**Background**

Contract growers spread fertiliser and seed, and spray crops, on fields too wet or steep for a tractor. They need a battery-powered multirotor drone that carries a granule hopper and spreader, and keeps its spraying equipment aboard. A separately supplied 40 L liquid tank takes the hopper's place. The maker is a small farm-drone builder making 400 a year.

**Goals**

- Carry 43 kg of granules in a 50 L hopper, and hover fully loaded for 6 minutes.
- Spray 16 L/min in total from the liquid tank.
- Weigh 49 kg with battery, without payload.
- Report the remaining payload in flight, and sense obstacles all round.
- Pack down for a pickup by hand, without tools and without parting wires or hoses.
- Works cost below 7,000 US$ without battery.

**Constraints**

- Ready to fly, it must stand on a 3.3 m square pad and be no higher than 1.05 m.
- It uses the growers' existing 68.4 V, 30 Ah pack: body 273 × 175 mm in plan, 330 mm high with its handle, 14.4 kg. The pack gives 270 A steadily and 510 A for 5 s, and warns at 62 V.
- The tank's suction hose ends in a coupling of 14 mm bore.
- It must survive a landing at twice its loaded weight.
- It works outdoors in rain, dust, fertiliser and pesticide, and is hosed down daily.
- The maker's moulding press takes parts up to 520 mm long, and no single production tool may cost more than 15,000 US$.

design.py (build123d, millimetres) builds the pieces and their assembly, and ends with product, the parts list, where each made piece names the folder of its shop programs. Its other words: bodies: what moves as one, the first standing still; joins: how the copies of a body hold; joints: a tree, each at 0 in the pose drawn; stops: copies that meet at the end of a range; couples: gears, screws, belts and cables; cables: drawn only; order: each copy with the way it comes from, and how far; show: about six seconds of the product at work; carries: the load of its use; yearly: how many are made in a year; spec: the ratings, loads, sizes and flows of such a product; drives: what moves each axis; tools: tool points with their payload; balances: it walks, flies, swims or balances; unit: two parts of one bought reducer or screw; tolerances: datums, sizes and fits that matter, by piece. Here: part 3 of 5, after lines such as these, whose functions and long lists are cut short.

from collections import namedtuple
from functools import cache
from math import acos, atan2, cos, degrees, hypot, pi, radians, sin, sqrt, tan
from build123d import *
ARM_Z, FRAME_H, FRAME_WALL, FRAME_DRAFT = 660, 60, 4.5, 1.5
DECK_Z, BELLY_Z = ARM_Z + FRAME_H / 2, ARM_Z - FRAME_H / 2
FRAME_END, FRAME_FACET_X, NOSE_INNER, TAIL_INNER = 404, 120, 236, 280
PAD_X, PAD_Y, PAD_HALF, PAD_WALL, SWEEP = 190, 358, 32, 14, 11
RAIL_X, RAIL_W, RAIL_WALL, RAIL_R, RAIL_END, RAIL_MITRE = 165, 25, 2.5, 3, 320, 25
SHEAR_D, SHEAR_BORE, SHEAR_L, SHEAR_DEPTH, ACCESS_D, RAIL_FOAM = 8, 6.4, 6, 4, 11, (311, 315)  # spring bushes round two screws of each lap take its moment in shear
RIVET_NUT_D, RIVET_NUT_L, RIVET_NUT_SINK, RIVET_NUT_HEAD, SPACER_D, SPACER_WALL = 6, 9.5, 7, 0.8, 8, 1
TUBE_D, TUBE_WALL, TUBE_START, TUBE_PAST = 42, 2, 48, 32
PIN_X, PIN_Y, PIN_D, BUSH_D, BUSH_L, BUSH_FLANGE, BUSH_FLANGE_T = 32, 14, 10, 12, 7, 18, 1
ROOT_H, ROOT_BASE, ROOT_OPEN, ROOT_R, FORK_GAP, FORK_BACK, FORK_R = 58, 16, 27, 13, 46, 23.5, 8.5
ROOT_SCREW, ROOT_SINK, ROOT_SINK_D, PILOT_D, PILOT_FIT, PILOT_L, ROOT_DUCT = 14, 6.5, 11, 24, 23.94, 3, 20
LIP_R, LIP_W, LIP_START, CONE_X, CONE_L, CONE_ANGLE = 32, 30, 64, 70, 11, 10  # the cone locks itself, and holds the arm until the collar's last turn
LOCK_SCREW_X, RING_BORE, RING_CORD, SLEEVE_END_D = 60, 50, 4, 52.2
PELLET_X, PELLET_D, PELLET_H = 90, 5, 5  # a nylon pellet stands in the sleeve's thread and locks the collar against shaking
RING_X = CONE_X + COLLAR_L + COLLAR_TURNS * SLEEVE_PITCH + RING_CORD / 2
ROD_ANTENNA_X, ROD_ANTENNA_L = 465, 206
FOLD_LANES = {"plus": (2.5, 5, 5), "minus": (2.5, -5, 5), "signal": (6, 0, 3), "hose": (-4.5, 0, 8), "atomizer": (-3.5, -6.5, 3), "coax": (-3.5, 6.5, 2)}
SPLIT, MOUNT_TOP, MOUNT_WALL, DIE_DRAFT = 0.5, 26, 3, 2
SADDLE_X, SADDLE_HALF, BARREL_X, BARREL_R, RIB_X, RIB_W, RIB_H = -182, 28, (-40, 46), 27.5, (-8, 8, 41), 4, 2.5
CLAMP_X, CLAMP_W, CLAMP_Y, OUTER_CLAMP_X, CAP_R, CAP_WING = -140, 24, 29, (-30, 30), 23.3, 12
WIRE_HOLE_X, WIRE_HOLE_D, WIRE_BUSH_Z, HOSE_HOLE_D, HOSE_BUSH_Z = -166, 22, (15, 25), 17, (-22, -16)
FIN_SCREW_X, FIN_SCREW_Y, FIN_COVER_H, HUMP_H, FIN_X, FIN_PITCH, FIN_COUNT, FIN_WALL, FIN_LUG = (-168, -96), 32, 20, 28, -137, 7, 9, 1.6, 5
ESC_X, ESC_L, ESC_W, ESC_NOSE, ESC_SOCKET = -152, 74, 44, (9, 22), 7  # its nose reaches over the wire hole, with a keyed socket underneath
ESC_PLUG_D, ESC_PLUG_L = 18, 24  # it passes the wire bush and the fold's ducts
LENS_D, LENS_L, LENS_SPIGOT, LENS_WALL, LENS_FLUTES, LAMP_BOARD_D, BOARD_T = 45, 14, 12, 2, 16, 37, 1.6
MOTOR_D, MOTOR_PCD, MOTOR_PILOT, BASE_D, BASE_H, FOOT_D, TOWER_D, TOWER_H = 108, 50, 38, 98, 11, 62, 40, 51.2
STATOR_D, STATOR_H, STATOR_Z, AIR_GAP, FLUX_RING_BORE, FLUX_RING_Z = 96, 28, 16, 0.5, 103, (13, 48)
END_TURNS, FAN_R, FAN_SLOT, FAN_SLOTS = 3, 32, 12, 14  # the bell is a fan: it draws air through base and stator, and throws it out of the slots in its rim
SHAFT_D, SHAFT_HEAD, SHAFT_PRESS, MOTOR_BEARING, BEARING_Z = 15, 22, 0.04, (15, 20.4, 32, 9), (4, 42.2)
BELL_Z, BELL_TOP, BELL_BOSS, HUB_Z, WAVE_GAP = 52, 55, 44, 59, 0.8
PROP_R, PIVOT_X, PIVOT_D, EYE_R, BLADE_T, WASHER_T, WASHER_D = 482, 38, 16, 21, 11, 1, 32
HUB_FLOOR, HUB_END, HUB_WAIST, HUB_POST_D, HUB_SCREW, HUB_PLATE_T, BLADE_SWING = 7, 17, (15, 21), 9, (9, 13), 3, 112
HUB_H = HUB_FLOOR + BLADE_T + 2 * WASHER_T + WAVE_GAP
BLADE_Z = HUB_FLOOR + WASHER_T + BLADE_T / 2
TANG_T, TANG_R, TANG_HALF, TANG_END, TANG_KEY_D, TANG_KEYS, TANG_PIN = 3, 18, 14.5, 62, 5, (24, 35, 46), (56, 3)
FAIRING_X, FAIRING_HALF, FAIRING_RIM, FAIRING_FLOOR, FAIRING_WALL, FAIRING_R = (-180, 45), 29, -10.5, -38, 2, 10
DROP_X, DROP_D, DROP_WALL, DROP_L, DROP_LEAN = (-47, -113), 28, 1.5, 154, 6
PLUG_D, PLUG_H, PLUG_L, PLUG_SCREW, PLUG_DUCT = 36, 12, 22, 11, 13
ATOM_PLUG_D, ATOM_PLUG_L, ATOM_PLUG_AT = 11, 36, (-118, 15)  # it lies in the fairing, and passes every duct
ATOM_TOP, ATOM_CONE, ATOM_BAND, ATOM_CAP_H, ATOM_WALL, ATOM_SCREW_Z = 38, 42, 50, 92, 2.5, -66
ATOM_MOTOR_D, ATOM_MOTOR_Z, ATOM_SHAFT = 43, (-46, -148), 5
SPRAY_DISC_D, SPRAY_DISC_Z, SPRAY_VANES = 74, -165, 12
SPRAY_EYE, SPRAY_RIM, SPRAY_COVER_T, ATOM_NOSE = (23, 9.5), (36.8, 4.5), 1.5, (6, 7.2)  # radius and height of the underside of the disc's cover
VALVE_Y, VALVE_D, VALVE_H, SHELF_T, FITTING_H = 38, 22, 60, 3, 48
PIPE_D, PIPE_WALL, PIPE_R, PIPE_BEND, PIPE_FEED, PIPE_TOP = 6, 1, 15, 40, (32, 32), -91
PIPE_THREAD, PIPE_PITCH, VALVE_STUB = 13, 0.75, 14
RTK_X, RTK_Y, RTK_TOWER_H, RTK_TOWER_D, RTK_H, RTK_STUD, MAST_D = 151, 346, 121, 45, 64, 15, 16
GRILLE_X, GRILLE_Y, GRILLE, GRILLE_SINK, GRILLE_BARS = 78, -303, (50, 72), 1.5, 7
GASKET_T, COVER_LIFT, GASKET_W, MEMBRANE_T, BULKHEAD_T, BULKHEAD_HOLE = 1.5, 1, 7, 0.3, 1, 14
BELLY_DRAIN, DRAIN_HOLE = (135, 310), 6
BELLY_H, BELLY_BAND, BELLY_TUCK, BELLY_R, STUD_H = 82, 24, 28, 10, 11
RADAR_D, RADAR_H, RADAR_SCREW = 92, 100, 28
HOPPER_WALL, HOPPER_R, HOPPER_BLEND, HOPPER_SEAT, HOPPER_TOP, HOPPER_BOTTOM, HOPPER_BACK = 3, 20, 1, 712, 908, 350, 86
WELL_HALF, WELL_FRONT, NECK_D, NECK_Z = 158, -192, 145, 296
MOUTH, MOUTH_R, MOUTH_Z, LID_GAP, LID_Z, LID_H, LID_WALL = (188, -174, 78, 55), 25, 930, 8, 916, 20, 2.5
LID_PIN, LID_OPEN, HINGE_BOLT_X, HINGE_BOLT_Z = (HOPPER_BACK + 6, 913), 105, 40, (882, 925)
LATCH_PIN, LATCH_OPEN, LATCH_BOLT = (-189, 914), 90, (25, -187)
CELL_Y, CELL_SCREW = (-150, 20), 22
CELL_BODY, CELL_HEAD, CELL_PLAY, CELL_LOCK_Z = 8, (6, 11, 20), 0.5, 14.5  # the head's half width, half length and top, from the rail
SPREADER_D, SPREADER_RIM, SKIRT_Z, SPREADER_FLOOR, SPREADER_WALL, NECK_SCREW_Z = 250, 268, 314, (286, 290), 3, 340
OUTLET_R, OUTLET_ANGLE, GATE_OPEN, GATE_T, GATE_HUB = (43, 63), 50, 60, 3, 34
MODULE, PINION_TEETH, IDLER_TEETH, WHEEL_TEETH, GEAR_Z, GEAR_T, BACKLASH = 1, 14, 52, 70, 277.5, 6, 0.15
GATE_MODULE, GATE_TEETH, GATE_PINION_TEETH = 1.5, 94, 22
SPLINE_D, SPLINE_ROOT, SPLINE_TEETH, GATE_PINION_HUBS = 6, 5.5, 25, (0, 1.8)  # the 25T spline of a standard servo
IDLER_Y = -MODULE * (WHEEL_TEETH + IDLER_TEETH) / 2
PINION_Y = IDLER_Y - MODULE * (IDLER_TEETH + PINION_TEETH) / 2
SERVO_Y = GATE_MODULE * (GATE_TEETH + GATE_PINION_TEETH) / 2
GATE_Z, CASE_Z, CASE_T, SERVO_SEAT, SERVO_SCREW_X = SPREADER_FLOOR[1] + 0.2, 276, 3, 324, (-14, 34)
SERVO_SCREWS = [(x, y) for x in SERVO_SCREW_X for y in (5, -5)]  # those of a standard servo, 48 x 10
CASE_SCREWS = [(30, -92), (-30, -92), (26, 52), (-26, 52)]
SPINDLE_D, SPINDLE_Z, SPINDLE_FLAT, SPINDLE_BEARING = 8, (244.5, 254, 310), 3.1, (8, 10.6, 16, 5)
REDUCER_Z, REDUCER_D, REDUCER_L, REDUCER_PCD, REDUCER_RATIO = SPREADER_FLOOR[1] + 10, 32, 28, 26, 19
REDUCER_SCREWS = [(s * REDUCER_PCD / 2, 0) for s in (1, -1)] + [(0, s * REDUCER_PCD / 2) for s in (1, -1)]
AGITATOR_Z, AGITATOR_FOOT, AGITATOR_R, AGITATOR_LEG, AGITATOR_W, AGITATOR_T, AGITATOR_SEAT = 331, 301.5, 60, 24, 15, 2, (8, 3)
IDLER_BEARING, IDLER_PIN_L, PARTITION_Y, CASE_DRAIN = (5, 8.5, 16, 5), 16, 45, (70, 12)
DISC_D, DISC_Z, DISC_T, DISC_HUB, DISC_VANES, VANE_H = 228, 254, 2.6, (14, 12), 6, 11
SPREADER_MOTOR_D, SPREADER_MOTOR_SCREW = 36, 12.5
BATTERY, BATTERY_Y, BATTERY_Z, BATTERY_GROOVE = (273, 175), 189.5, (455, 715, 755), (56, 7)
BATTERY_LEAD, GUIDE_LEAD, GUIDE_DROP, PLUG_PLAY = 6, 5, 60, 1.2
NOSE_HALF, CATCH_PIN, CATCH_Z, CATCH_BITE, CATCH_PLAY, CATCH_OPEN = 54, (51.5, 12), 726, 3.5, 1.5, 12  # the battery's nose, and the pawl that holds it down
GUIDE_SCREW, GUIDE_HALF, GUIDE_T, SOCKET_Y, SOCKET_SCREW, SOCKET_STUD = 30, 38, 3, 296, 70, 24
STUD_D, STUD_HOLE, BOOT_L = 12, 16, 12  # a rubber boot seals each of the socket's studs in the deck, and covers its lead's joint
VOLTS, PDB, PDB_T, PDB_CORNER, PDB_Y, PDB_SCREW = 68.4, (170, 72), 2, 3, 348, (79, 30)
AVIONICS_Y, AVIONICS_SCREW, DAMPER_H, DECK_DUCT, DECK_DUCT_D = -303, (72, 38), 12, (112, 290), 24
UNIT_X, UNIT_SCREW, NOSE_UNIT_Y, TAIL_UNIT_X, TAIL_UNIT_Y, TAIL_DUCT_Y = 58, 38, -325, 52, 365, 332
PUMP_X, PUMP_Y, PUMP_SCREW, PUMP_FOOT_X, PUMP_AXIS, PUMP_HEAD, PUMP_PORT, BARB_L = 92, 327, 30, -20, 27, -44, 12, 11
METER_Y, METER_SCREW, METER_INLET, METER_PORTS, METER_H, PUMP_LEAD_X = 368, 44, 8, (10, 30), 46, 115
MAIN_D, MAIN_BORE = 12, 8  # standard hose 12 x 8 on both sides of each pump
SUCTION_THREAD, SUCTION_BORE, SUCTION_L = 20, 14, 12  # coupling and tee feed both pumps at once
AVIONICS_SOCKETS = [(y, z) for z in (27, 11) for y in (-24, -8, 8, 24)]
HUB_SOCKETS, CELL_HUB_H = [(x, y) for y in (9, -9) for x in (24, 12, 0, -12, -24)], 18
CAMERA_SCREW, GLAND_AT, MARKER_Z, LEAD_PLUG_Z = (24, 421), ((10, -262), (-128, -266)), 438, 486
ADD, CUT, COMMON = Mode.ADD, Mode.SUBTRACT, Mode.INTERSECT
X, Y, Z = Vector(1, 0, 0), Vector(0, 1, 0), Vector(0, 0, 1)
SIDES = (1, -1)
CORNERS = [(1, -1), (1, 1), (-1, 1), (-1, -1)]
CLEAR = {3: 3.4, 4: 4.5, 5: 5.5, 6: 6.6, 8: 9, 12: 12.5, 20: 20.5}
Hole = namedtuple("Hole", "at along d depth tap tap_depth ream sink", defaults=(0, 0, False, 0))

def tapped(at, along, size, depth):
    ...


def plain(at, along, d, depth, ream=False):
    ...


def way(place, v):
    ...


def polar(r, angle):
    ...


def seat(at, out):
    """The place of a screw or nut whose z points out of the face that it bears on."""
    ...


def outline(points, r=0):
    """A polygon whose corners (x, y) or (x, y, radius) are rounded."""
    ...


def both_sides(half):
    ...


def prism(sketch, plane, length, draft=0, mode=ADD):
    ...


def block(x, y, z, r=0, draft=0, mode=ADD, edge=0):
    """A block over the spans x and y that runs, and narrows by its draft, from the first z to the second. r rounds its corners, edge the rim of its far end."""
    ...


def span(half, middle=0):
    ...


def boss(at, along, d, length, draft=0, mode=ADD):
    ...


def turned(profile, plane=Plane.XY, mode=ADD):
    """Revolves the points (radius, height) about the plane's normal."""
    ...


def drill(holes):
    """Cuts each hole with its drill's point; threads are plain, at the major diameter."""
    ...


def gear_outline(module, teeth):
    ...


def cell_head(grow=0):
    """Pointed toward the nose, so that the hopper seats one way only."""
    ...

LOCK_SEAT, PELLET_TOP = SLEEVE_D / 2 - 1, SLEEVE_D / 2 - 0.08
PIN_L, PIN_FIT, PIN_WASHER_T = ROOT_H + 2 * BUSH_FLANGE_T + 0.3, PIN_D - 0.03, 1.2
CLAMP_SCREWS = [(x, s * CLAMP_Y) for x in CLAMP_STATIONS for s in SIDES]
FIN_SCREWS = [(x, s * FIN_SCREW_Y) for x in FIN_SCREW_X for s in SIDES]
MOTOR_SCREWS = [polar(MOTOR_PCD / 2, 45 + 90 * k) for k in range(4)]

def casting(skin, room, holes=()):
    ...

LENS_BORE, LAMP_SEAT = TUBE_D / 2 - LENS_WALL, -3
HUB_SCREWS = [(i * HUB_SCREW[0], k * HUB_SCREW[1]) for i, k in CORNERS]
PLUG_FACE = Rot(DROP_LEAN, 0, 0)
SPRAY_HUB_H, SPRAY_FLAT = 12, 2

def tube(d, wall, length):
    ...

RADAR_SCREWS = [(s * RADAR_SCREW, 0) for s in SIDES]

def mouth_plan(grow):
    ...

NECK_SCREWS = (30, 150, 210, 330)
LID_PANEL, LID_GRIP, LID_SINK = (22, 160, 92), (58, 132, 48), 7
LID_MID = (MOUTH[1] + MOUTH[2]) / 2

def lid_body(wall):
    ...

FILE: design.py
@cache
def lid_skin():
    return lid_body(0)


@cache
def lid_room():
    with BuildPart() as room:
        add(lid_body(LID_WALL))
        with BuildPart(mode=CUT):  # a rib that seats on the hopper's mouth
            prism(outline(mouth_plan(-0.5), 24.5), Plane.XY.offset(MOUTH_Z - LID_Z), 5)
            prism(outline(mouth_plan(-2.5), 22.5), Plane.XY.offset(MOUTH_Z - LID_Z), 5, mode=CUT)
    return room.part


def lid_holes():
    return [plain((s * HINGE_BOLT_X, HOPPER_BACK, HINGE_BOLT_Z[1] - LID_Z), -Y, CLEAR[4], LID_WALL + 1) for s in SIDES]


def make_hopper_lid():
    return casting(lid_skin(), lid_room(), lid_holes())


LID_LABEL = Pos((LID_GRIP[0] + LID_GRIP[1]) / 2, LID_MID, LID_H - 2)


def make_lid_label():
    with BuildPart() as label:
        block(span(30), span(40), (0, 0.3), 6)
    return label.part


# ---------------------------------------------------------------- Spreader

def outlets(turn=0):
    with BuildSketch(mode=Mode.PRIVATE) as sketch:
        Circle(OUTLET_R[1])
        Circle(OUTLET_R[0], mode=CUT)
        fans = [outline([(0, 0), polar(99, a + turn - OUTLET_ANGLE / 2), polar(99, a + turn + OUTLET_ANGLE / 2)]) for a in (0, 180)]
        add(fans[0] + fans[1], mode=COMMON)
        fillet(sketch.vertices(), 3)
    return sketch.sketch


def gear_case(grow):
    """The room round the gears; grown, its wall and its cover."""
    with BuildSketch(mode=Mode.PRIVATE) as sketch:
        add(outline(both_sides([(24 + grow, PINION_Y - 18 - grow, 16 + grow), (29.5 + grow, IDLER_Y - 8, 40), (38.5 + grow, 0, 60), (20.5 + grow, 50, 40), (20.5 + grow, SERVO_Y + 20.5 + grow, 19 + grow)])))
        Circle(38 + grow)
        if grow > 1:
            with Locations(*CASE_SCREWS):
                Circle(1 + grow)
    return sketch.sketch


def case_body(grow, taper):
    """From the cover's face up into the skirt."""
    return loft([Pos(0, 0, CASE_Z) * gear_case(grow), Pos(0, 0, SKIRT_Z + 1) * gear_case(grow + taper)], ruled=True, mode=Mode.PRIVATE)


COLLAR_R, COLLAR_TOP = NECK_D / 2 + 0.5, NECK_D / 2 + 3.7
SEAT_R, SEAT_H, SEAT_SHOULDER = SPINDLE_BEARING[2] / 2 - 0.02, SPINDLE_BEARING[3], 6.8


def servo_wall(start, end, mode=ADD):
    block(SERVO_SCREW_X, span(14, SERVO_Y), (start, end), 3, 0.6, mode)
    block((SERVO_SCREW_X[0] + 3, 23.5), (COLLAR_R - 4, SERVO_Y), (start, end), 0, 0.6, mode)

@cache
def spreader_skin():
    floor, r = SPREADER_FLOOR[1], SPREADER_D / 2
    with BuildPart() as rib:
        block((COLLAR_TOP - 2, r - 6), span(1.5), (floor - 10, HOPPER_BOTTOM), 0, 0.6)
        split(bisect_by=Plane((r - 6, 0, floor - 3), z_dir=(1, 0, 0.9)), keep=Keep.BOTTOM)
    with BuildPart() as skin:
        turned([(0, SPREADER_RIM), (r, SPREADER_RIM), (r - 0.3, 281.5), (r - 3.5, 284), (COLLAR_TOP + 0.4, SKIRT_Z + 3.5), (COLLAR_TOP, HOPPER_BOTTOM), (0, HOPPER_BOTTOM)])
        add([rib.part.rotate(Axis.Z, angle) for angle in (0, 45, 135, 180, 225, 315)])
        boss((0, PINION_Y, floor - 10), Z, SPREADER_MOTOR_D + 7.5, 52, 0.6)
        servo_wall(floor - 10, SERVO_SEAT)
        turned([(GATE_HUB / 2, floor), (COLLAR_R, floor), (COLLAR_R + 0.6, HOPPER_BOTTOM), (0, HOPPER_BOTTOM), (0, REDUCER_Z), (GATE_HUB / 2 - 0.1, REDUCER_Z)], mode=CUT)
        boss((0, PINION_Y, floor), Z, SPREADER_MOTOR_D + 0.4, HOPPER_BOTTOM - floor + 1, -0.6, CUT)
        block((-10.7, 30.7), span(10.7, SERVO_Y), (SERVO_SEAT, floor + 4), 1, 0.6, CUT)
        for (x, y), depth in zip(SERVO_SCREWS, (19, 12, 22, 16)):
            boss((x, SERVO_Y + y, SERVO_SEAT), -Z, 6, depth + 4, -0.6)
            boss((x, SERVO_Y + y, SERVO_SEAT), -Z, 2.4, depth, 0.6, CUT)
    return skin.part


@cache
def spreader_room(seat_r=SEAT_R):
    (low, floor), r = SPREADER_FLOOR, SPREADER_D / 2
    with BuildPart() as room:
        turned([(0, SPREADER_RIM - 1), (r - 2.5, SPREADER_RIM - 1), (r - 2.8, 280), (r - 5, 282), (COLLAR_TOP + 0.1, SKIRT_Z, 1), (COLLAR_TOP - 0.2, low), (0, low)])
        add(case_body(SPREADER_WALL, 0.4) - case_body(0, -0.4), mode=CUT)
        boss((0, PINION_Y, SKIRT_Z + 1), -Z, SPREADER_MOTOR_D + 7, SKIRT_Z + 1 - low, 0.6, CUT)
        servo_wall(SKIRT_Z + 1, floor + 4, CUT)
        boss((0, IDLER_Y, low), -Z, 11, 2, mode=CUT)
        boss((0, IDLER_Y, low), -Z, IDLER_BEARING[1], low - GEAR_Z - IDLER_BEARING[3] - 0.2, 1, CUT)
        block(span(24), span(1.2, PARTITION_Y), (low, CASE_Z + 1.1), 0, 0.6, CUT)  # it parts the disc's gears from the gate's
        boss((0, SERVO_Y, low - 1), Z, 39, 9.5, 0.6)
        prism(outlets(), Plane.XY.offset(low - 1), floor - low + 2, 0.6)
        turned([(0, low), (seat_r, low), (seat_r, low + SEAT_H), (SEAT_SHOULDER, low + SEAT_H), (SEAT_SHOULDER - 0.1, REDUCER_Z + 1), (0, REDUCER_Z + 1)])
        for x, y in REDUCER_SCREWS:
            boss((x, y, low - 1), Z, CLEAR[3] + 0.3, REDUCER_Z - low + 2, 0.6)
            for angle in span(29, degrees(atan2(y, x))):  # cores in the gate's hub
                boss((*polar(REDUCER_PCD / 2 - 0.5, angle), low - 1), Z, 4.6, REDUCER_Z - low - 1.5, 0.6)
        for x, y, d in ((0, PINION_Y, 17), *[(s * SPREADER_MOTOR_SCREW, PINION_Y, CLEAR[3]) for s in SIDES], (0, IDLER_Y, 4.95)):
            boss((x, y, low - 4), Z, d, floor - low + 5)
        for x, y in CASE_SCREWS:
            boss((x, y, CASE_Z - 1), Z, 2.9, 24 if hypot(x, y) > COLLAR_TOP else 12.5, 0.6)
    return room.part


def spreader_holes():
    return [plain((*polar(COLLAR_TOP + 0.2, a), NECK_SCREW_Z), -Vector(polar(1, a)), CLEAR[4], 4) for a in NECK_SCREWS]


def make_spreader_housing():
    return casting(spreader_skin(), spreader_room(), spreader_holes())


@cache
def gear_cover_skin():
    with BuildPart() as skin:
        prism(gear_case(SPREADER_WALL), Plane.XY.offset(-CASE_T), CASE_T)
        boss((0, 0, 0), -Z, 23, SEAT_H + 2, 1)
        boss((0, IDLER_Y, 0), Z, IDLER_BEARING[1], GEAR_Z - CASE_Z)
        block(span(21), span(1.2, PARTITION_Y), (0, 1))
        with BuildPart():  # a lip that centres it in the housing
            prism(gear_case(-0.2), Plane.XY, 1)
            prism(gear_case(-2), Plane.XY, 1, mode=CUT)
    return skin.part


@cache
def gear_cover_room(seat_r=SEAT_R):
    with BuildPart() as room:
        turned([(0, 0), (seat_r, 0), (seat_r, -SEAT_H), (SEAT_SHOULDER, -SEAT_H), (SEAT_SHOULDER, -SEAT_H - 3), (0, -SEAT_H - 3)])
        for x, y in CASE_SCREWS:
            boss((x, y, 0), -Z, 3.8, CASE_T + 1)
        for y, d in (CASE_DRAIN, (IDLER_Y, IDLER_BEARING[0] + 0.1)):
            boss((0, y, GEAR_Z - CASE_Z), -Z, d, CASE_T + 3)
    return room.part


def make_gear_cover():
    return casting(gear_cover_skin(), gear_cover_room())


def gear(module, teeth, width, bore, hubs=(0, 0)):
    with BuildPart() as wheel:
        prism(gear_outline(module, teeth), Plane.XY, width)
        if any(hubs):
            boss((0, 0, -hubs[0]), Z, GEAR_HUB, width + sum(hubs))
        boss((0, 0, -10), Z, bore, width + 20, mode=CUT)
    return wheel.part


GEAR_HUB, WHEEL_HUBS = 10.5, (GEAR_Z - CASE_Z, SPREADER_FLOOR[0] - GEAR_Z - GEAR_T)
WHEEL_BORE, IDLER_BORE, PINION_BORE, GATE_BORE = SPINDLE_D - 0.02, 13.5, 5, GATE_HUB + 0.4
SPLINE_L = GATE_T + GATE_PINION_HUBS[1]
IDLER_SEAT = IDLER_BEARING[2] - 0.08, IDLER_BEARING[3]
PINION_HUBS, ROTOR_FLAT = (0, 6), 2
PINION_HOLE = Hole(Vector(GEAR_HUB / 2, 0, GEAR_T + PINION_HUBS[1] / 2), -X, 2.5, GEAR_HUB / 2 + 0.5, 3, GEAR_HUB / 2 - 1)


def make_spreader_wheel():
    return gear(MODULE, WHEEL_TEETH, GEAR_T, WHEEL_BORE, WHEEL_HUBS)


def make_spreader_idler():
    with BuildPart() as idler:
        add(gear(MODULE, IDLER_TEETH, GEAR_T, IDLER_BORE))
        boss((0, 0, 0), Z, *IDLER_SEAT, mode=CUT)
    return idler.part


def make_spreader_pinion():
    with BuildPart() as pinion:
        add(gear(MODULE, PINION_TEETH, GEAR_T, PINION_BORE, PINION_HUBS))
        drill([PINION_HOLE])
    return pinion.part


def spline(play=0):
    """The corners of its teeth, whose tips and roots are flat."""
    tooth = [(SPLINE_ROOT, -0.4), (SPLINE_D, -0.1), (SPLINE_D, 0.1), (SPLINE_ROOT, 0.4)]
    return [polar((d - play) / 2, 360 * (k + at) / SPLINE_TEETH) for k in range(SPLINE_TEETH) for d, at in tooth]


def make_gate_pinion():
    """Broached for the servo's spline. The screw draws its hub against the output's shoulder."""
    with BuildPart() as pinion:
        add(gear(GATE_MODULE, GATE_PINION_TEETH, GATE_T, SPLINE_ROOT - 0.1, GATE_PINION_HUBS))
        prism(outline(spline()), Plane.XY, SPLINE_L, mode=CUT)
    return pinion.part


def make_hopper_gate():
    with BuildPart() as gate:
        add(gear(GATE_MODULE, GATE_TEETH, GATE_T, GATE_BORE))
        prism(outlets(-GATE_OPEN), Plane.XY, GATE_T, mode=CUT)
    return gate.part


SPINDLE_SEAT = CASE_Z - SPINDLE_BEARING[3], SPREADER_FLOOR[1] + 2
SPINDLE_KNURL, SPINDLE_FLATS = (GEAR_Z, GEAR_Z + GEAR_T), ((DISC_Z, DISC_Z + DISC_HUB[1]), (REDUCER_Z, SPINDLE_Z[2]))
SPINDLE_FIT, SPINDLE_LAND = SPINDLE_D - 0.02, SPINDLE_D + 0.02
SPINDLE_LOWER = [(SPINDLE_D / 2 - 0.1, SPINDLE_Z[1]), (SPINDLE_D / 2 - 0.1, SPINDLE_SEAT[0] - 1), (SPINDLE_FIT / 2, SPINDLE_SEAT[0]), (SPINDLE_FIT / 2, SPINDLE_KNURL[0])]
SPINDLE_UPPER = [(SPINDLE_FIT / 2, SPINDLE_KNURL[1]), (SPINDLE_FIT / 2, SPINDLE_SEAT[1]), (SPINDLE_D / 2 - 0.1, SPINDLE_SEAT[1] + 1), (SPINDLE_D / 2 - 0.1, SPINDLE_Z[2] - 1)]
SPINDLE_OUTSIDE = [(2.4, SPINDLE_Z[0]), (3, SPINDLE_Z[0] + 0.6), (3, SPINDLE_Z[1]), *SPINDLE_LOWER, (SPINDLE_LAND / 2, SPINDLE_KNURL[0] + 0.5), (SPINDLE_LAND / 2, SPINDLE_KNURL[1]), *SPINDLE_UPPER,
                   (SPINDLE_D / 2 - 0.6, SPINDLE_Z[2])]


def make_spreader_shaft():
    """Knurled under the wheel, and ground to a slip fit for the bearings, whose inner rings go on by hand with medium-strength retaining compound.
    Two flats at its top drive the reducer, and two above the thread the disc; the nut's washer seats on their end, not on the nylon."""
    with BuildPart() as shaft:
        turned([(0, SPINDLE_Z[0]), *SPINDLE_OUTSIDE, (0, SPINDLE_Z[2])])
        for z in SPINDLE_FLATS:
            for s in SIDES:
                block(span(1, s * (SPINDLE_FLAT + 1)), span(5), z, mode=CUT)
    return shaft.part


def two_flats(d, half):
    with BuildSketch(mode=Mode.PRIVATE) as sketch:
        Circle(d / 2)
        Rectangle(2 * half, 2 * d, mode=COMMON)
    return sketch.sketch


AGITATOR_HOLE = two_flats(AGITATOR_SEAT[0] + 0.2, AGITATOR_SEAT[1] + 0.1)


def make_agitator():
    t, top, foot, leg = AGITATOR_T, AGITATOR_Z - AGITATOR_FOOT, 0, AGITATOR_LEG
    half = [(leg - t, top, t), (leg - t, foot, 2 * t), (AGITATOR_R, foot), (AGITATOR_R, foot + t), (leg, foot + t, t), (leg, top + t, 2 * t)]
    with BuildPart() as agitator:
        prism(outline([*half, *[(-p[0], *p[1:]) for p in half[::-1]]]), Plane.XZ.offset(-AGITATOR_W / 2), AGITATOR_W)
        prism(AGITATOR_HOLE, Plane.XY.offset(top), t, mode=CUT)
    return agitator.part


def make_spreader_disc():
    r = DISC_D / 2
    with BuildPart() as disc:
        boss((0, 0, 0), Z, DISC_D, DISC_T, 2)
        boss((0, 0, 0), Z, *DISC_HUB, 2)
        for k in range(DISC_VANES):
            prism(outline([(24, 6.9), (r - 2, -1.1), (r - 2, 1.1), (24, 9.1)]), Plane((0, 0, DISC_T), polar(1, 360 * k / DISC_VANES), Z), VANE_H, 1)
        prism(two_flats(SPINDLE_D - 0.14, SPINDLE_FLAT + 0.03), Plane.XY, DISC_HUB[1], -0.6, CUT)
    return disc.part


PDB_SCREWS = [(i * PDB_SCREW[0], k * PDB_SCREW[1]) for i, k in CORNERS]
# The plus and the minus of each circuit. The board hangs face down, its x to the aircraft's right.
# The battery's two leads are soldered in; each arm's lugs are bolted to M5 terminals; each fused circuit has a keyed XT30 socket.
PDB_FUSED = {"converter": -60, "left pump": -44, "rear left atomizer": -28, "front left atomizer": -12, "front right atomizer": 12, "rear right atomizer": 28, "right pump": 44, "payload": 60}
PDB_PADS = {"battery": ((-SOCKET_STUD, -20), (SOCKET_STUD, -20)), "nose": ((-43, -26), (-43, -9)), "tail": ((43, -26), (43, -9)),
            "front left": ((-59, -26), (-59, -9)), "front right": ((59, -26), (59, -9)), "rear left": ((-75, -9), (-75, 9)), "rear right": ((75, -9), (75, 9)),
            **{name: ((x + 2.5, 30), (x - 2.5, 30)) for name, x in PDB_FUSED.items()}}
PDB_WIRE_HOLE = 7.5


def make_distribution_board():
    with BuildPart() as board:
        block(span(PDB[0] / 2), span(PDB[1] / 2), (0, PDB_T), PDB_CORNER)
        drill([plain((x, y, 0), Z, 4.3, PDB_T + 1) for x, y in PDB_SCREWS])
        drill([plain((x, y, 0), Z, PDB_WIRE_HOLE, PDB_T + 1) for x, y in PDB_PADS["battery"]])
    return board.part


# ---------------------------------------------------------------- Bought parts

def screw(d, length, head, high, key=0, dome=0):
    with BuildPart() as part:
        top = [(head / 2, high * 0.2), (head * 0.42, high * 0.65), (head * 0.28, high)] if dome else [(head / 2, high - 0.1 * d), (head / 2 - 0.1 * d, high)]
        turned([(0, -length), (d / 2 - 0.5, -length), (d / 2, 0.5 - length), (d / 2, 0), (head / 2, 0), *top, (0, high)])
        with BuildSketch(Plane.XY.offset(high)):
            RegularPolygon(key / 2, 6, major_radius=False)
        extrude(amount=-high * 0.55, mode=CUT)
    return part.part


def cap_screw(d, length):
    return screw(d, length, {3: 5.5, 4: 7, 5: 8.5, 6: 10}[d], d, {3: 2.5, 4: 3, 5: 4, 6: 5}[d])


def button_screw(d, length):
    return screw(d, length, {3: 5.7, 4: 7.6, 5: 9.5, 6: 10.5, 8: 14}[d], 0.55 * d, {3: 2, 4: 2.5, 5: 3, 6: 4, 8: 5}[d], dome=True)


def set_screw(d, length):
    with BuildPart() as part:
        turned([(0, -length), (d / 3, -length), (d / 2, d / 6 - length), (d / 2, 0), (0, 0)])
        with BuildSketch():
            RegularPolygon(d / 4, 6, major_radius=False)
        extrude(amount=-0.4 * length, mode=CUT)
    return part.part


def tapping_screw(d, length):
    head, high = 1.9 * d, 0.83 * d
    with BuildPart() as part:
        turned([(0, -length), (0.1 * d, -length), (d / 2, 0.8 * d - length), (d / 2, 0), (head / 2, 0), (head / 2, 0.58 * high), (0.34 * head, high), (0, high)])
        for x, y in ((0.45 * d, 0.1 * d), (0.1 * d, 0.45 * d)):
            block(span(x), span(y), (high, high / 2), mode=CUT)
    return part.part


def nut(d, flats, high, collar=0):
    with BuildPart() as part:
        with BuildSketch():
            RegularPolygon(flats / 2, 6, major_radius=False)
        extrude(amount=high)
        if collar:
            boss((0, 0, high), Z, 0.94 * flats, collar, 16 if d < 5 else 20)
        boss((0, 0, 0), Z, d, high + collar, mode=CUT)
    return part.part


def lock_nut(d):
    return nut(d, *{4: (7, 3.2, 1.8), 5: (8, 4.7, 1.5), 6: (10, 5.2, 1.8)}[d])


def ring(bore, outside, high):
    return tube(outside, (outside - bore) / 2, high)


def inner_ring(sizes):
    return ring(sizes[0], sizes[1], sizes[3])


def outer_ring(sizes):
    return ring(sizes[1] + 0.1, sizes[2], sizes[3])


def revolved(profile):
    with BuildPart() as part:
        turned(profile)
    return part.part


def rivet_nut(flush):
    """The bulb that it forms behind the wall as it is set is left out"""
    r, sunk = RIVET_NUT_D / 2, (RIVET_NUT_SINK - RIVET_NUT_D) / 2
    head = [(r, -sunk), (r + sunk, 0), (2.3, 0)] if flush else [(r, 0), (4.5, 0), (4.5, RIVET_NUT_HEAD), (2.3, RIVET_NUT_HEAD)]
    return revolved([(2, -RIVET_NUT_L), (r, -RIVET_NUT_L), *head, (2.3, -RAIL_WALL), (2, -RAIL_WALL)])


RIVET_NUT_THREAD = tapped((0, 0, -RAIL_WALL), -Z, 4, RIVET_NUT_L - RAIL_WALL)


def make_hinge_bush():
    """Wrapped bush to ISO 3547."""
    bore, r, end = PIN_D / 2 + 0.02, BUSH_D / 2 + 0.02, BUSH_FLANGE_T - BUSH_L
    return revolved([(bore, end), (r - 0.3, end), (r, end + 0.6), (r, 0), (BUSH_FLANGE / 2, 0), (BUSH_FLANGE / 2, BUSH_FLANGE_T), (bore, BUSH_FLANGE_T)])


def root_seal(leads):
    """A rubber plug that is slit to each of its holes. Pushed into the frame, it closes on the leads, and its two lips shut the duct."""
    r, length = PILOT_D / 2 + 0.2, PAD_WALL - 1
    lips = [(r + dr, z + dz) for z in span(3, length / 2) for dr, dz in ((0, -2), (-1, -2), (-1, -0.9), (0.9, -0.2), (0.9, 0.2), (-1, 0.9), (-1, 2), (0, 2))]
    with BuildPart() as seal:
        turned([(0, 0), (r - 0.6, 0), (r, 0.6), *lips, (r, length), (0, length)])
        for y, z, d in list(FOLD_LANES.values())[:leads]:
            boss((y, z, 0), Z, d, PAD_WALL, mode=CUT)
    return seal.part


def make_bulkhead_drain():
    r, low = DRAIN_HOLE / 2, -BULKHEAD_T
    return revolved([(0, -9), (1, -9), (r + 0.15, low - 1), (r + 0.15, 0), (r + 2, 0), (r + 1, 0.6), (r - 1, 0.6), (r - 1, low - 1), (0, -8)])


def make_collar_ring():
    with BuildPart() as o_ring:
        Torus((RING_BORE + RING_CORD) / 2, RING_CORD / 2)
    return o_ring.part


def make_motor_stator():
    r, top = STATOR_D / 2, STATOR_Z + STATOR_H
    with BuildPart() as stator:
        turned([(TOWER_D / 2, STATOR_Z), (31, STATOR_Z), (32, STATOR_Z - END_TURNS), (r - 4, STATOR_Z - END_TURNS), (r - 3, STATOR_Z), (r, STATOR_Z),
                (r, top), (r - 3, top), (r - 4, top + END_TURNS), (32, top + END_TURNS), (31, top), (TOWER_D / 2, top)])
        with BuildSketch():
            with PolarLocations(r - 7, 36):
                Rectangle(16, 1.4)
        extrude(amount=TOWER_H, mode=CUT)
    return stator.part


def make_magnet_ring():
    magnets = STATOR_D / 2 + AIR_GAP
    with BuildPart() as rotor:
        turned([(FLUX_RING_BORE / 2, FLUX_RING_Z[0]), (MOTOR_D / 2 - 1, FLUX_RING_Z[0]), (MOTOR_D / 2, FLUX_RING_Z[0] + 1), (MOTOR_D / 2, FLUX_RING_Z[1]), (FLUX_RING_BORE / 2, FLUX_RING_Z[1])])
        with BuildSketch(Plane.XY.offset(STATOR_Z)):
            with PolarLocations(magnets + 1.75, 42):
                Rectangle(3.5, 6)
        extrude(amount=STATOR_H)
    return rotor.part


def keyed(d):
    with BuildSketch(mode=Mode.PRIVATE) as sketch:
        Circle(d / 2)
        with Locations((d - 1.5, 0)):
            Rectangle(d, d, mode=CUT)
    return sketch.sketch


def make_speed_controller():
    low, high = ESC_NOSE
    with BuildPart() as unit:
        block((ESC_X, ESC_X + ESC_L), span(ESC_W / 2), (0, FIN_COVER_H - FIN_WALL), 4, 3)
        block((WIRE_HOLE_X - 10.5, ESC_X + 5), span(11), (low, high), 8, edge=2)
        prism(keyed(ESC_PLUG_D), Plane((WIRE_HOLE_X, 0, low), X, Z), ESC_SOCKET, mode=CUT)
    return unit.part


def make_controller_plug():
    with BuildPart() as plug:
        prism(keyed(ESC_PLUG_D - 0.1), Plane.XY.offset(-ESC_SOCKET), ESC_SOCKET)
        turned([(0, -ESC_SOCKET), (ESC_PLUG_D / 2, -ESC_SOCKET), (ESC_PLUG_D / 2, 3 - ESC_PLUG_L), (ESC_PLUG_D / 2 - 1, -ESC_PLUG_L), (0, -ESC_PLUG_L)])
    return plug.part


def make_atomizer_plug():
    r, half = ATOM_PLUG_D / 2, ATOM_PLUG_L / 2
    return revolved([(0, 0), (r - 1.5, 0), (r - 0.7, 6), (r - 0.7, half - 5), (r, half - 5), (r, half + 5), (r - 0.7, half + 5), (r - 0.7, 2 * half - 6), (r - 1.5, 2 * half), (0, 2 * half)])


def make_rod_antenna():
    r = TUBE_D / 2
    with BuildPart() as antenna:
        turned([(0, -r + 5), (10, -r + 5), (10, -r - 2), (5.5, -r - 10), (5, -r - ROD_ANTENNA_L, 2), (0, -r - ROD_ANTENNA_L)])
        boss((-20, 0, 0), X, TUBE_D, 40, mode=CUT)
        boss((0, 0, -r - 1), Z, 8, 4)
    return antenna.part


def make_positioning_antenna():
    """It screws on to its jack, and its foot hides the cover's nut."""
    return revolved([(0, RTK_STUD), (6, RTK_STUD), (6, 6.5), (11, 6.5), (11, 0), (19.5, 0), (16.5, RTK_H, 3), (0, RTK_H)])


def make_antenna_jack():
    return revolved([(0, -RTK_STUD), (6, -RTK_STUD), (6, RTK_STUD - 1), (0, RTK_STUD - 1)])


ATOM_MOTOR_HOLES = [tapped((s * ATOM_MOTOR_D / 2, 0, ATOM_SCREW_Z), -s * X, 3, 6) for s in SIDES]
ATOM_ROTOR_HOLE = tapped((0, 0, SPRAY_DISC_Z + 2), Z, 3, 8)


def make_atomizer_motor():
    r, (top, low) = ATOM_MOTOR_D / 2, ATOM_MOTOR_Z
    with BuildPart() as motor:
        turned([(0, top), (r, top), (r, low + ATOM_NOSE[1]), (r - ATOM_NOSE[0], low), (ATOM_SHAFT / 2 + 0.03, low), (ATOM_SHAFT / 2 + 0.03, low + 12), (12.5, low + 12), (12.5, low + 46), (0, low + 46)])
        drill(ATOM_MOTOR_HOLES)
    return motor.part


def make_atomizer_rotor():
    low, end, r = ATOM_MOTOR_Z[1], SPRAY_DISC_Z + 2, ATOM_SHAFT / 2
    with BuildPart() as rotor:
        turned([(0, end), (r, end), (r, low + 12.2), (12, low + 12.2), (12, low + 45.8), (0, low + 45.8)])
        block((SPRAY_FLAT, 4), span(4), (end, end + SPRAY_HUB_H - 1), mode=CUT)
        drill([ATOM_ROTOR_HOLE])
    return rotor.part


def make_nozzle_valve():
    r, port = VALVE_D / 2, PIPE_TOP + ATOM_CAP_H - SHELF_T + 1
    return revolved([(PIPE_D / 2, -VALVE_STUB), (6, -VALVE_STUB), (6, 0), (r, 0), (r, VALVE_H - 14), (r - 2, VALVE_H - 12), (r - 2, VALVE_H), (5, VALVE_H), (5, VALVE_H - 8), (2, VALVE_H - 8), (2, port), (PIPE_D / 2, port)])


def make_hose_fitting():
    return revolved([(2, -7), (5, -7), (5, 0), (10, 0), (10, 14), (8, 16), (8, 22), (9.5, 24), (9.5, FITTING_H - 6), (6.5, FITTING_H - 4), (6.5, FITTING_H), (4, FITTING_H), (4, 24), (2, 24)])


RADAR_HOLES = [tapped((x, y, 0), -Z, 5, 9) for x, y in RADAR_SCREWS]


def make_radar():
    r = RADAR_D / 2
    with BuildPart() as radar:
        turned([(0, 0), (r + 1.5, 0), (r + 1.5, -12), (r, -13), (r - 1, -RADAR_H, 6), (0, -RADAR_H)])
        drill(RADAR_HOLES)
    return radar.part


def make_battery():
    (w, d), (low, shoulder, top) = BATTERY, BATTERY_Z
    nose, half, lead = SOCKET_Y - BATTERY_Y, BATTERY_GROOVE[0] / 2, BATTERY_LEAD
    with BuildPart() as pack:
        block(span(w / 2), span(d / 2 - 1.5), (low, shoulder), 8)
        with BuildSketch(Plane.XY.offset(low + 10)):
            with GridLocations(20, d - 3, 13, 2):
                Rectangle(4, 3)
        extrude(amount=shoulder - low - 40)
        for s in SIDES:
            groove = both_sides([(half + lead, low), (half, low + 3 * lead), (half, shoulder)])
            prism(outline(groove), Plane.YZ.offset(s * w / 2 - BATTERY_GROOVE[1]), 2 * BATTERY_GROOVE[1], mode=CUT)
            prism(outline([(s * (w / 2 - lead), low), (s * w / 2, low), (s * w / 2, low + 2 * lead)]), Plane.XZ.offset(-d / 2), d, mode=CUT)
        block(span(w / 2 + 11), span(d / 2), (shoulder, top), 12, 5)
        block(span(NOSE_HALF), (d / 2 - 8, nose + 15), (shoulder + 4, top - 4), 6)
        block(span(44 + PLUG_PLAY), span(9 + PLUG_PLAY, nose), (shoulder + 4, shoulder + 18), 4, mode=CUT)
        block((NOSE_HALF - CATCH_BITE - 1, NOSE_HALF), span(9, nose), (CATCH_Z - CATCH_PLAY, CATCH_Z + 13), mode=CUT)
        prism(outline([(95, top), (70, top + 30, 30), (-70, top + 30, 30), (-95, top), (-80, top), (-62, top + 21, 22), (62, top + 21, 22), (80, top)]), Plane.XZ.offset(-14), 28)
        boss((-25, -50, top), Z, 16, 1.5)
    return pack.part


def make_battery_socket():
    high, (x, z) = BATTERY_Z[1] + 3 - DECK_Z, CATCH_PIN
    with BuildPart() as socket:
        block(span(SOCKET_SCREW + 7), span(12), (0, 6), 4)
        block(span(47), span(12), (6, high), 4)
        block(span(44), span(9), (high, high + 14), 4, edge=3)
        for s in SIDES:
            boss((s * SOCKET_STUD, 0, 0), -Z, STUD_D, 6)
            block(span(4, x), span(1.5, s * 9.7), (6, z + 4))
        boss((x, -9, z), Y, 3, 18)
        drill([plain((s * SOCKET_SCREW, 0, 0), Z, CLEAR[4], 6) for s in SIDES])
    return socket.part


def make_battery_latch():
    """A sprung pawl on the socket. The battery pushes it aside on its way down, and a thumb lets it go.
    It drops in before the battery seats, and only then does its switch close the presence loop that lets the pack turn on."""
    (x, z), barb, top, side = CATCH_PIN, CATCH_Z - DECK_Z, BATTERY_Z[2] - DECK_Z, NOSE_HALF + 0.5
    tip = NOSE_HALF - CATCH_BITE
    with BuildPart() as pawl:
        boss((x, -8, z), Y, 8, 16)
        prism(outline([(x - 1, z), (side, z + 13), (side, barb), (tip, barb), (tip, barb + 1), (side, barb + 11), (side, top), (side + 3.5, top), (side + 3.5, z + 12), (x + 3, z)]), Plane.XZ.offset(-8), 16)
        boss((x, -9, z), Y, 3.05, 18, mode=CUT)
    return pawl.part


def boxed_unit(length, high, fins=0):
    """A sealed electronics box with two ears and a row of keyed sockets."""
    with BuildPart() as unit:
        block(span(UNIT_SCREW + 6), span(7), (0, 3), 4)
        block(span(UNIT_SCREW - 6), span(length / 2), (0, high), 4)
        for k in range(fins):
            block(span(1, (k - (fins - 1) / 2) * 7), span(length / 2 - 4), (high, high + 6))
        for x in (-18, 0, 18):
            boss((x, length / 2, high / 2), Y, 10, 5)
        drill([plain((s * UNIT_SCREW, 0, 0), Z, CLEAR[4], 3) for s in SIDES])
    return unit.part


def make_weighing_hub():
    with BuildPart() as unit:
        block(span(UNIT_SCREW + 6), span(7), (0, 3), 4)
        block(span(UNIT_SCREW - 6), span(20), (0, CELL_HUB_H), 4)
        for x, y in HUB_SOCKETS:
            boss((x, y, CELL_HUB_H), Z, 8, 4)
        drill([plain((s * UNIT_SCREW, 0, 0), Z, CLEAR[4], 3) for s in SIDES])
    return unit.part


def make_avionics():
    (x, y), high = AVIONICS_SCREW, 34
    with BuildPart() as unit:
        block(span(x + 8), span(y + 8), (0, 3), 6)
        block(span(x - 7), span(y + 8), (3, high), 6)
        with BuildSketch(Plane.XY.offset(high)):
            with GridLocations(8, 0, 15, 1):
                Rectangle(2, 2 * y + 6)
        extrude(amount=6)
        block(span(22), span(22), (high, high + 14), 4)
        for s in SIDES:
            for u, z in AVIONICS_SOCKETS:
                boss((s * (x - 7), u, z), s * X, 10, 6)
        drill([plain((i * x, k * y, 0), Z, CLEAR[4], 3) for i, k in CORNERS])
    return unit.part


DAMPER_HOLE = tapped((0, 0, DAMPER_H), -Z, 4, 6)


def make_damper():
    with BuildPart() as damper:
        turned([(0, -8), (2, -8), (2, 0), (7, 0), (5.5, DAMPER_H / 2), (7, DAMPER_H), (0, DAMPER_H)])
        drill([DAMPER_HOLE])
    return damper.part


def make_camera():
    (x, y), high = CAMERA_SCREW, 50
    with BuildPart() as camera:
        block(span(x + 6), (-y - 8, -FRAME_END - 0.5), (0, -3), 3)
        block(span(18), (-y - 6, -FRAME_END - 0.5), (-3, -high), 4)
        turned([(0, 0), (12, 0), (11, 4), (8, 4), (8, 2), (0, 3)], Plane((0, -y - 6, -30), X, -Y))
        drill([plain((s * x, -y, 0), -Z, CLEAR[4], 3) for s in SIDES])
    return camera.part


def make_weighing_cell():
    with BuildPart() as cell:
        block(span(11), span(CELL_SCREW + 6), (0, 3), 3)
        block(span(11), span(CELL_SCREW - 6), (3, CELL_BODY), 3)
        prism(cell_head(), Plane.XY.offset(CELL_BODY), CELL_HEAD[2] - CELL_BODY)
        chamfer(cell.edges().group_by(Axis.Z)[-1], 2)
        boss((-CELL_HEAD[0], 0, CELL_LOCK_Z), X, 6.4, 2 * CELL_HEAD[0], mode=CUT)
        drill([plain((0, s * CELL_SCREW, 0), Z, CLEAR[4], 3) for s in SIDES])
    return cell.part


def barb(at, along, d):
    """A spigot for a hose of that bore."""
    turned([(d / 2 - 1, -2), (d / 2, -2), (d / 2, BARB_L - 5), (d / 2 + 0.4, BARB_L - 5), (d / 2 - 0.3, BARB_L), (d / 2 - 1, BARB_L)], Plane(Vector(at), z_dir=Vector(along)))


def make_pump():
    """Its inlet lies under its outlet, on the head's face. Diaphragm and valves are left out"""
    axis = Plane((0, 0, PUMP_AXIS), Y, X)
    with BuildPart() as pump:
        turned([(0, PUMP_HEAD), (25, PUMP_HEAD, 3), (25, -10), (21, -10), (21, 58, 4), (0, 58)], axis)
        block(span(9, PUMP_FOOT_X), span(PUMP_SCREW + 5), (0, 3), 4)
        for s in SIDES:
            barb((PUMP_HEAD, 0, PUMP_AXIS + s * PUMP_PORT), -X, MAIN_BORE)
        turned([(0, -8.2), (12.05, -8.2), (12.05, 46.2), (0, 46.2)], axis, CUT)
        drill([plain((PUMP_FOOT_X, s * PUMP_SCREW, 0), Z, CLEAR[4], 3) for s in SIDES])
    return pump.part


def make_pump_rotor():
    with BuildPart() as rotor:
        turned([(0, -8), (12, -8), (12, 46), (0, 46)], Plane.YZ)
    return rotor.part

def make_flow_meter():
    """Its inlets are elbows that face the pumps' outlets, so both mains run straight."""
    reach = METER_Y - PUMP_Y
    with BuildPart() as meter:
        block(span(METER_SCREW + 5), span(5), (0, 3), 3)
        block(span(METER_SCREW - 6), span(7), (0, METER_H), 3)
        for s in SIDES:
            knee = Vector(s * METER_INLET, -reach, PUMP_AXIS + PUMP_PORT)
            boss(knee - Y * MAIN_D / 2, Y, MAIN_D, reach)
            barb(knee + s * X * MAIN_D / 2, s * X, MAIN_BORE)
            boss(knee - Y * MAIN_BORE / 2, Y, MAIN_BORE, reach, mode=CUT)
            boss(knee, s * X, MAIN_BORE - 2, MAIN_D, mode=CUT)
            for x in METER_PORTS:
                barb((s * x, 0, METER_H), Z, 5.5)
        drill([plain((s * METER_SCREW, 0, 0), Z, CLEAR[4], 3) for s in SIDES])
    return meter.part


TEE_Z, TEE_HALF, TEE_D = STUD_H + PUMP_AXIS - PUMP_PORT, 14, 26


def make_suction_tee():
    with BuildPart() as tee:
        boss((0, 0, 0), Z, TEE_D, TEE_Z + 7)
        boss((-TEE_HALF, 0, TEE_Z), X, MAIN_D, 2 * TEE_HALF)
        for s in SIDES:
            barb((s * TEE_HALF, 0, TEE_Z), s * X, MAIN_BORE)
        boss((0, 0, 0), Z, SUCTION_THREAD, SUCTION_L, mode=CUT)
        boss((0, 0, 0), Z, SUCTION_BORE, TEE_Z + 4, mode=CUT)
        boss((-TEE_HALF - BARB_L, 0, TEE_Z), X, 6.4, 2 * (TEE_HALF + BARB_L), mode=CUT)
    return tee.part


def make_suction_coupling():
    bore, r = SUCTION_BORE / 2, SUCTION_THREAD / 2
    return revolved([(bore, -3), (r + 3, -3), (r + 4, -2), (r + 4, 0), (r, 0), (r, SUCTION_L), (bore, SUCTION_L)])


def make_deck_grommet():
    r, low = DECK_DUCT_D / 2, -FRAME_WALL - 1
    return revolved([(r - 2, low), (r - 0.5, low), (r + 0.1, low + 1), (r + 0.1, 0), (r + 2, 0), (r + 2, 1.5, 1), (r - 2, 1.5, 1)])


def make_bulkhead_grommet():
    r = BULKHEAD_HOLE / 2
    return revolved([(4, -BULKHEAD_T - 1.5), (r - 0.5, -BULKHEAD_T - 1.5), (r + 0.15, -BULKHEAD_T), (r + 0.15, 0), (r + 2, 0), (r + 2, 1.5, 1), (4, 1.5, 1)])


def make_rail_cap():
    r = ACCESS_D / 2
    return revolved([(0, -RAIL_WALL - 0.5), (r - 0.4, -RAIL_WALL - 0.5), (r + 0.15, -RAIL_WALL), (r + 0.15, 0), (r + 1, 0), (r + 0.5, 0.6), (0, 0.8)])


def make_rail_foam():
    with BuildPart() as foam:
        block(span(RAIL_W / 2 - RAIL_WALL + 0.3), span(FRAME_H / 2 - RAIL_WALL + 0.3), (0, RAIL_FOAM[1] - RAIL_FOAM[0]), 1)
    return foam.part


def make_vent_membrane():
    with BuildPart() as membrane:
        block(span(GRILLE[0] / 2), span(GRILLE[1] / 2), (0, MEMBRANE_T), 5)
    return membrane.part


def make_lead_plug():
    return revolved([(3, 0), (5, 0), (7.5, 8), (7.5, 14), (9.5, 14), (9.5, 24), (7.5, 24), (7.5, 30), (5, 36), (3, 36)])


def make_cable_gland():
    return revolved([(3.2, -8), (6, -8), (6, 0), (8.3, 0), (8.3, 3.5), (6, 3.5), (6, 5.5), (8.3, 5.5), (8.3, 16), (6, 22), (3.2, 22)])


def hinge_leaf(moving):
    """A torque hinge; the fixed leaf has a shelf that stops the lid."""
    (y, z), bolt = LID_PIN, HINGE_BOLT_Z[moving]
    with BuildPart() as leaf:
        block(span(52), (HOPPER_BACK, HOPPER_BACK + 2), (z + 4.6, bolt + 8) if moving else (bolt - 8, z - 4.6))
        for x, length in ((-20, 40),) if moving else ((-52, 31.8), (20.2, 31.8)):
            boss((x, y, z), X, 8, length)
            block((x, x + length), (HOPPER_BACK + 0.5, y), (z, z + 6) if moving else (z - 6, z))
        boss((-30, y, z), X, 4.05 if moving else 4, 60, mode=CUT if moving else ADD)
        if not moving:
            reach = [(y + u * cos(radians(90 - LID_OPEN)), z + u * sin(radians(90 - LID_OPEN))) for u in (4.3, 5.8)]
            prism(outline([*reach, (HOPPER_BACK + 1, z - 16), (HOPPER_BACK + 1, z - 4.7), (y + 2, z - 4.7)]), Plane.YZ.offset(-15), 30)
        drill([plain((s * HINGE_BOLT_X, HOPPER_BACK, bolt), Y, CLEAR[4], 2) for s in SIDES])
    return leaf.part


def make_latch_base():
    y, z = LATCH_PIN
    with BuildPart() as base:
        block(span(LATCH_BOLT[0] + 6), (y - 11, LATCH_BOLT[1] + 6), (HOPPER_TOP, HOPPER_TOP + 2), 2)
        for s in SIDES:
            block(span(1, s * 18.2), span(3.5, y), (HOPPER_TOP + 2, z + 3.5))
        boss((-18, y, z), X, 3, 36)
        drill([plain((s * LATCH_BOLT[0], LATCH_BOLT[1], HOPPER_TOP), Z, CLEAR[4], 2) for s in SIDES])
    return base.part


def make_latch_hook():
    (y, z), top, r = LATCH_PIN, LID_Z + LID_H, LATCH_PIN[1] - HOPPER_TOP - 2
    with BuildPart() as hook:
        boss((-17, y, z), X, 2 * r - 0.4, 34)
        prism(outline([(y - r, z), (y - r, top + 2, 5), (y + 17, top + 2), (y + 17, top), (y - r + 2, top, 3), (y - r + 2, z)]), Plane.YZ.offset(-17), 34)
        boss((-18, y, z), X, 3.05, 36, mode=CUT)
    return hook.part


SPREADER_MOTOR_HOLES = [tapped((s * SPREADER_MOTOR_SCREW, 0, 0), Z, 3, 5.5) for s in SIDES]


def make_spreader_motor():
    r = SPREADER_MOTOR_D / 2
    with BuildPart() as motor:
        turned([(2.53, 0), (r, 0), (r, 46, 3), (0, 46), (0, 38.2), (9.5, 38.2), (9.5, 7.8), (2.53, 7.8)])
        drill(SPREADER_MOTOR_HOLES)
    return motor.part


def make_spreader_rotor():
    end = GEAR_Z - SPREADER_FLOOR[1]
    with BuildPart() as rotor:
        turned([(0, end), (2.49, end), (2.49, 8), (9, 8), (9, 38), (0, 38)])
        block((ROTOR_FLAT, 3), span(3), (end, -1), mode=CUT)
    return rotor.part


def make_gate_servo():
    low = GATE_Z + GATE_T + 2 - SERVO_SEAT
    with BuildPart() as servo:
        block((-10, 30), span(10), (low, 11), 1.5)
        block((SERVO_SCREW_X[0] - 4, SERVO_SCREW_X[1] + 4), span(9), (0, 2.5), 2)
        boss((0, 0, low), Z, 8.05, 6.2, mode=CUT)
        boss((0, 0, low + 2), Z, 12, 4.2, mode=CUT)
        drill([plain((x, y, 0), Z, CLEAR[3], 2.5) for x, y in SERVO_SCREWS])
    return servo.part


SERVO_HOLE = tapped((0, 0, 0.3), Z, 3, 7)


def make_servo_output():
    with BuildPart() as output:
        prism(outline(spline(0.06)), Plane.XY.offset(SERVO_HOLE.at.Z), SPLINE_L)
        turned([(0, SPLINE_L), (4, SPLINE_L), (4, GATE_T + 4.1), (5.8, GATE_T + 4.1), (5.8, GATE_T + 8.1), (0, GATE_T + 8.1)])
        drill([SERVO_HOLE])
    return output.part


REDUCER_HOLES = [tapped((*at, 0), Z, 3, 7) for at in REDUCER_SCREWS]
REDUCER_STAGE, REDUCER_OUTPUT_TOP = SPINDLE_Z[2] + 2 - REDUCER_Z, AGITATOR_Z - REDUCER_Z + AGITATOR_T - 0.2
REDUCER_OUTPUT_HOLE = tapped((0, 0, REDUCER_OUTPUT_TOP), -Z, 4, 9)


def make_stirrer_reducer():
    r, top = REDUCER_D / 2, REDUCER_L
    with BuildPart() as case:
        turned([(6.05, 0), (r, 0), (r, top - 5), (8, top), (6.05, top), (6.05, top - 3.8), (9.2, top - 3.8), (9.2, 7.8), (6.05, 7.8)])
        drill(REDUCER_HOLES)
    return case.part


def make_reducer_input():
    with BuildPart() as sleeve:
        turned([(0, 0.5), (6, 0.5), (6, 8), (9, 8), (9, REDUCER_STAGE), (0, REDUCER_STAGE)])
        prism(two_flats(SPINDLE_D - 0.1, SPINDLE_FLAT + 0.03), Plane.XY, REDUCER_STAGE - 1, mode=CUT)
    return sleeve.part


def make_reducer_output():
    shoulder = AGITATOR_Z - REDUCER_Z
    with BuildPart() as shaft:
        turned([(0, REDUCER_STAGE + 0.5), (9, REDUCER_STAGE + 0.5), (9, REDUCER_L - 4), (6, REDUCER_L - 4), (6, shoulder), (0, shoulder)])
        prism(two_flats(*AGITATOR_SEAT), Plane.XY.offset(shoulder), REDUCER_OUTPUT_TOP - shoulder)
        drill([REDUCER_OUTPUT_HOLE])
    return shaft.part


# ---------------------------------------------------------------- Where each copy lies

Copy = namedtuple("Copy", "place body unit")
PLACES = {}
OVER = Rot(180, 0, 0)


def lay(name, places, body="frame", unit=""):
    PLACES.setdefault(name, []).extend(Copy(p, body, unit) for p in (places if isinstance(places, list) else [places]))


def turn(angle):
    return Rot(0, 0, angle)


def motor_place(a):
    return a.head * Pos(0, 0, MOUNT_TOP)


def plug_place(a):
    return a.head * Pos(a.drop, 0, FAIRING_FLOOR) * turn(180 * (a.aft > 0)) * PLUG_FACE.inverse()


def lower_plug_place(a):
    return plug_place(a) * Pos(0, 0, -2 * PLUG_H - DROP_L) * turn(180 * (a.drop == DROP_X[0])) * OVER


def atomizer_place(a):
    return lower_plug_place(a) * PLUG_FACE * OVER * turn(180)


def lay_arm(a):
    unit, limb, rotor = a.name, f"{a.name} arm", f"{a.name} rotor"
    along = a.hinge * Plane.YZ.location
    pin = a.hinge * Pos(PIN_X, PIN_Y, 0) * (OVER if way(a.hinge, Z).Z < -0.5 else Pos())
    lay(seal_name(a), along * Pos(0, 0, 0.5 - PILOT_L - PAD_WALL), unit=unit)
    lay("Hinge root", a.hinge, unit=unit)
    lay("Root screw", [along * Pos(i * ROOT_SCREW, k * ROOT_SCREW, ROOT_BASE - ROOT_SINK) for i, k in CORNERS], unit=unit)
    lay("Hinge bush", [pin * side * Pos(0, 0, ROOT_H / 2) for side in (Pos(), OVER)], unit=unit)
    lay("Hinge pin", pin, limb, unit)
    lay("Pin washer", [pin * side * Pos(0, 0, PIN_L / 2) for side in (Pos(), OVER)], limb, unit)
    lay("Pin screw", [pin * side * Pos(0, 0, PIN_L / 2 + PIN_WASHER_T) for side in (Pos(), OVER)], limb, unit)
    lay("Hinge sleeve", a.hinge, limb, unit)
    lay("Lock collar", along * Pos(0, 0, CONE_X) * turn(a.tab), f"{a.name} collar", unit)
    lay("Locking pellet", a.hinge * seat((PELLET_X, PELLET_TOP, 0), Y), limb, unit)
    lay("Collar ring", along * Pos(0, 0, RING_X), limb, unit)
    lay("Tube screw", a.hinge * seat((LOCK_SCREW_X, LOCK_SEAT, 0), Y), limb, unit)
    lay(tube_name(a), a.head, limb, unit)
    lay("Wire bush", a.head * Pos(WIRE_HOLE_X, 0, WIRE_BUSH_Z[0]), limb, unit)
    for name in ("Motor mount", "Outer clamp", "Inner clamp"):
        lay(name, a.head, limb, unit)
    lay("Clamp screw", [a.head * Pos(x, y, -SPLIT - CAP_WING) * OVER for x, y in CLAMP_SCREWS], limb, unit)
    lamp = a.head * Plane.YZ.offset(BARREL_X[1]).location
    lay("Lamp lens", lamp, limb, unit)
    lay("Lamp board", lamp * Pos(0, 0, LAMP_SEAT - BOARD_T), limb, unit)
    motor = motor_place(a)
    for name in ("Speed controller", "Controller cover", "Motor base", "Motor stator"):
        lay(name, motor, limb, unit)
    lay("Controller screw", [motor * Pos(x, y, FIN_LUG) for x, y in FIN_SCREWS], limb, unit)
    lay("Controller plug", motor * Pos(WIRE_HOLE_X, 0, ESC_NOSE[0] + ESC_SOCKET), limb, unit)
    lay("Motor screw", [motor * Pos(x, y, -MOUNT_WALL) * OVER for x, y in MOTOR_SCREWS], limb, unit)
    lay("Motor bearing outer ring", [motor * Pos(0, 0, z) for z in BEARING_Z], limb, unit)
    lay("Motor bearing inner ring", [motor * Pos(0, 0, z) for z in BEARING_Z], rotor, unit)
    bell = motor * turn(a.blades)
    for name in ("Magnet ring", "Motor bell", "Motor shaft"):
        lay(name, bell, rotor, unit)
    lay("Wave washer", bell * Pos(0, 0, TOWER_H), rotor, unit)
    lay("Retaining washer", bell * Pos(0, 0, BEARING_Z[0]) * OVER, rotor, unit)
    lay("Retaining screw", bell * Pos(0, 0, BEARING_Z[0] - 1.6) * OVER, rotor, unit)
    hub = bell * Pos(0, 0, HUB_Z)
    lay("Propeller hub", hub, rotor, unit)
    lay("Hub plate", hub * Pos(0, 0, HUB_H), rotor, unit)
    lay("Hub screw", [hub * Pos(x, y, HUB_H + HUB_PLATE_T) for x, y in HUB_SCREWS], rotor, unit)
    for k in (0, 1):
        pivot = hub * turn(180 * k) * Pos(PIVOT_X, 0, 0)
        lay(blade_name(a), pivot * Pos(0, 0, BLADE_Z), f"{a.name} blade {k + 1}", unit)
        lay("Blade bush", pivot * Pos(0, 0, BLADE_Z - BLADE_T / 2), f"{a.name} blade {k + 1}", unit)
        lay("Blade tang", pivot * Pos(0, 0, BLADE_Z - TANG_T / 2), f"{a.name} blade {k + 1}", unit)
        lay("Blade washer", [pivot * Pos(0, 0, z) for z in (HUB_FLOOR, BLADE_Z + BLADE_T / 2)], rotor, unit)
        lay("Blade spring", pivot * Pos(0, 0, HUB_H - WAVE_GAP), rotor, unit)
        lay("Blade bolt", pivot * Pos(0, 0, HUB_H + HUB_PLATE_T), rotor, unit)
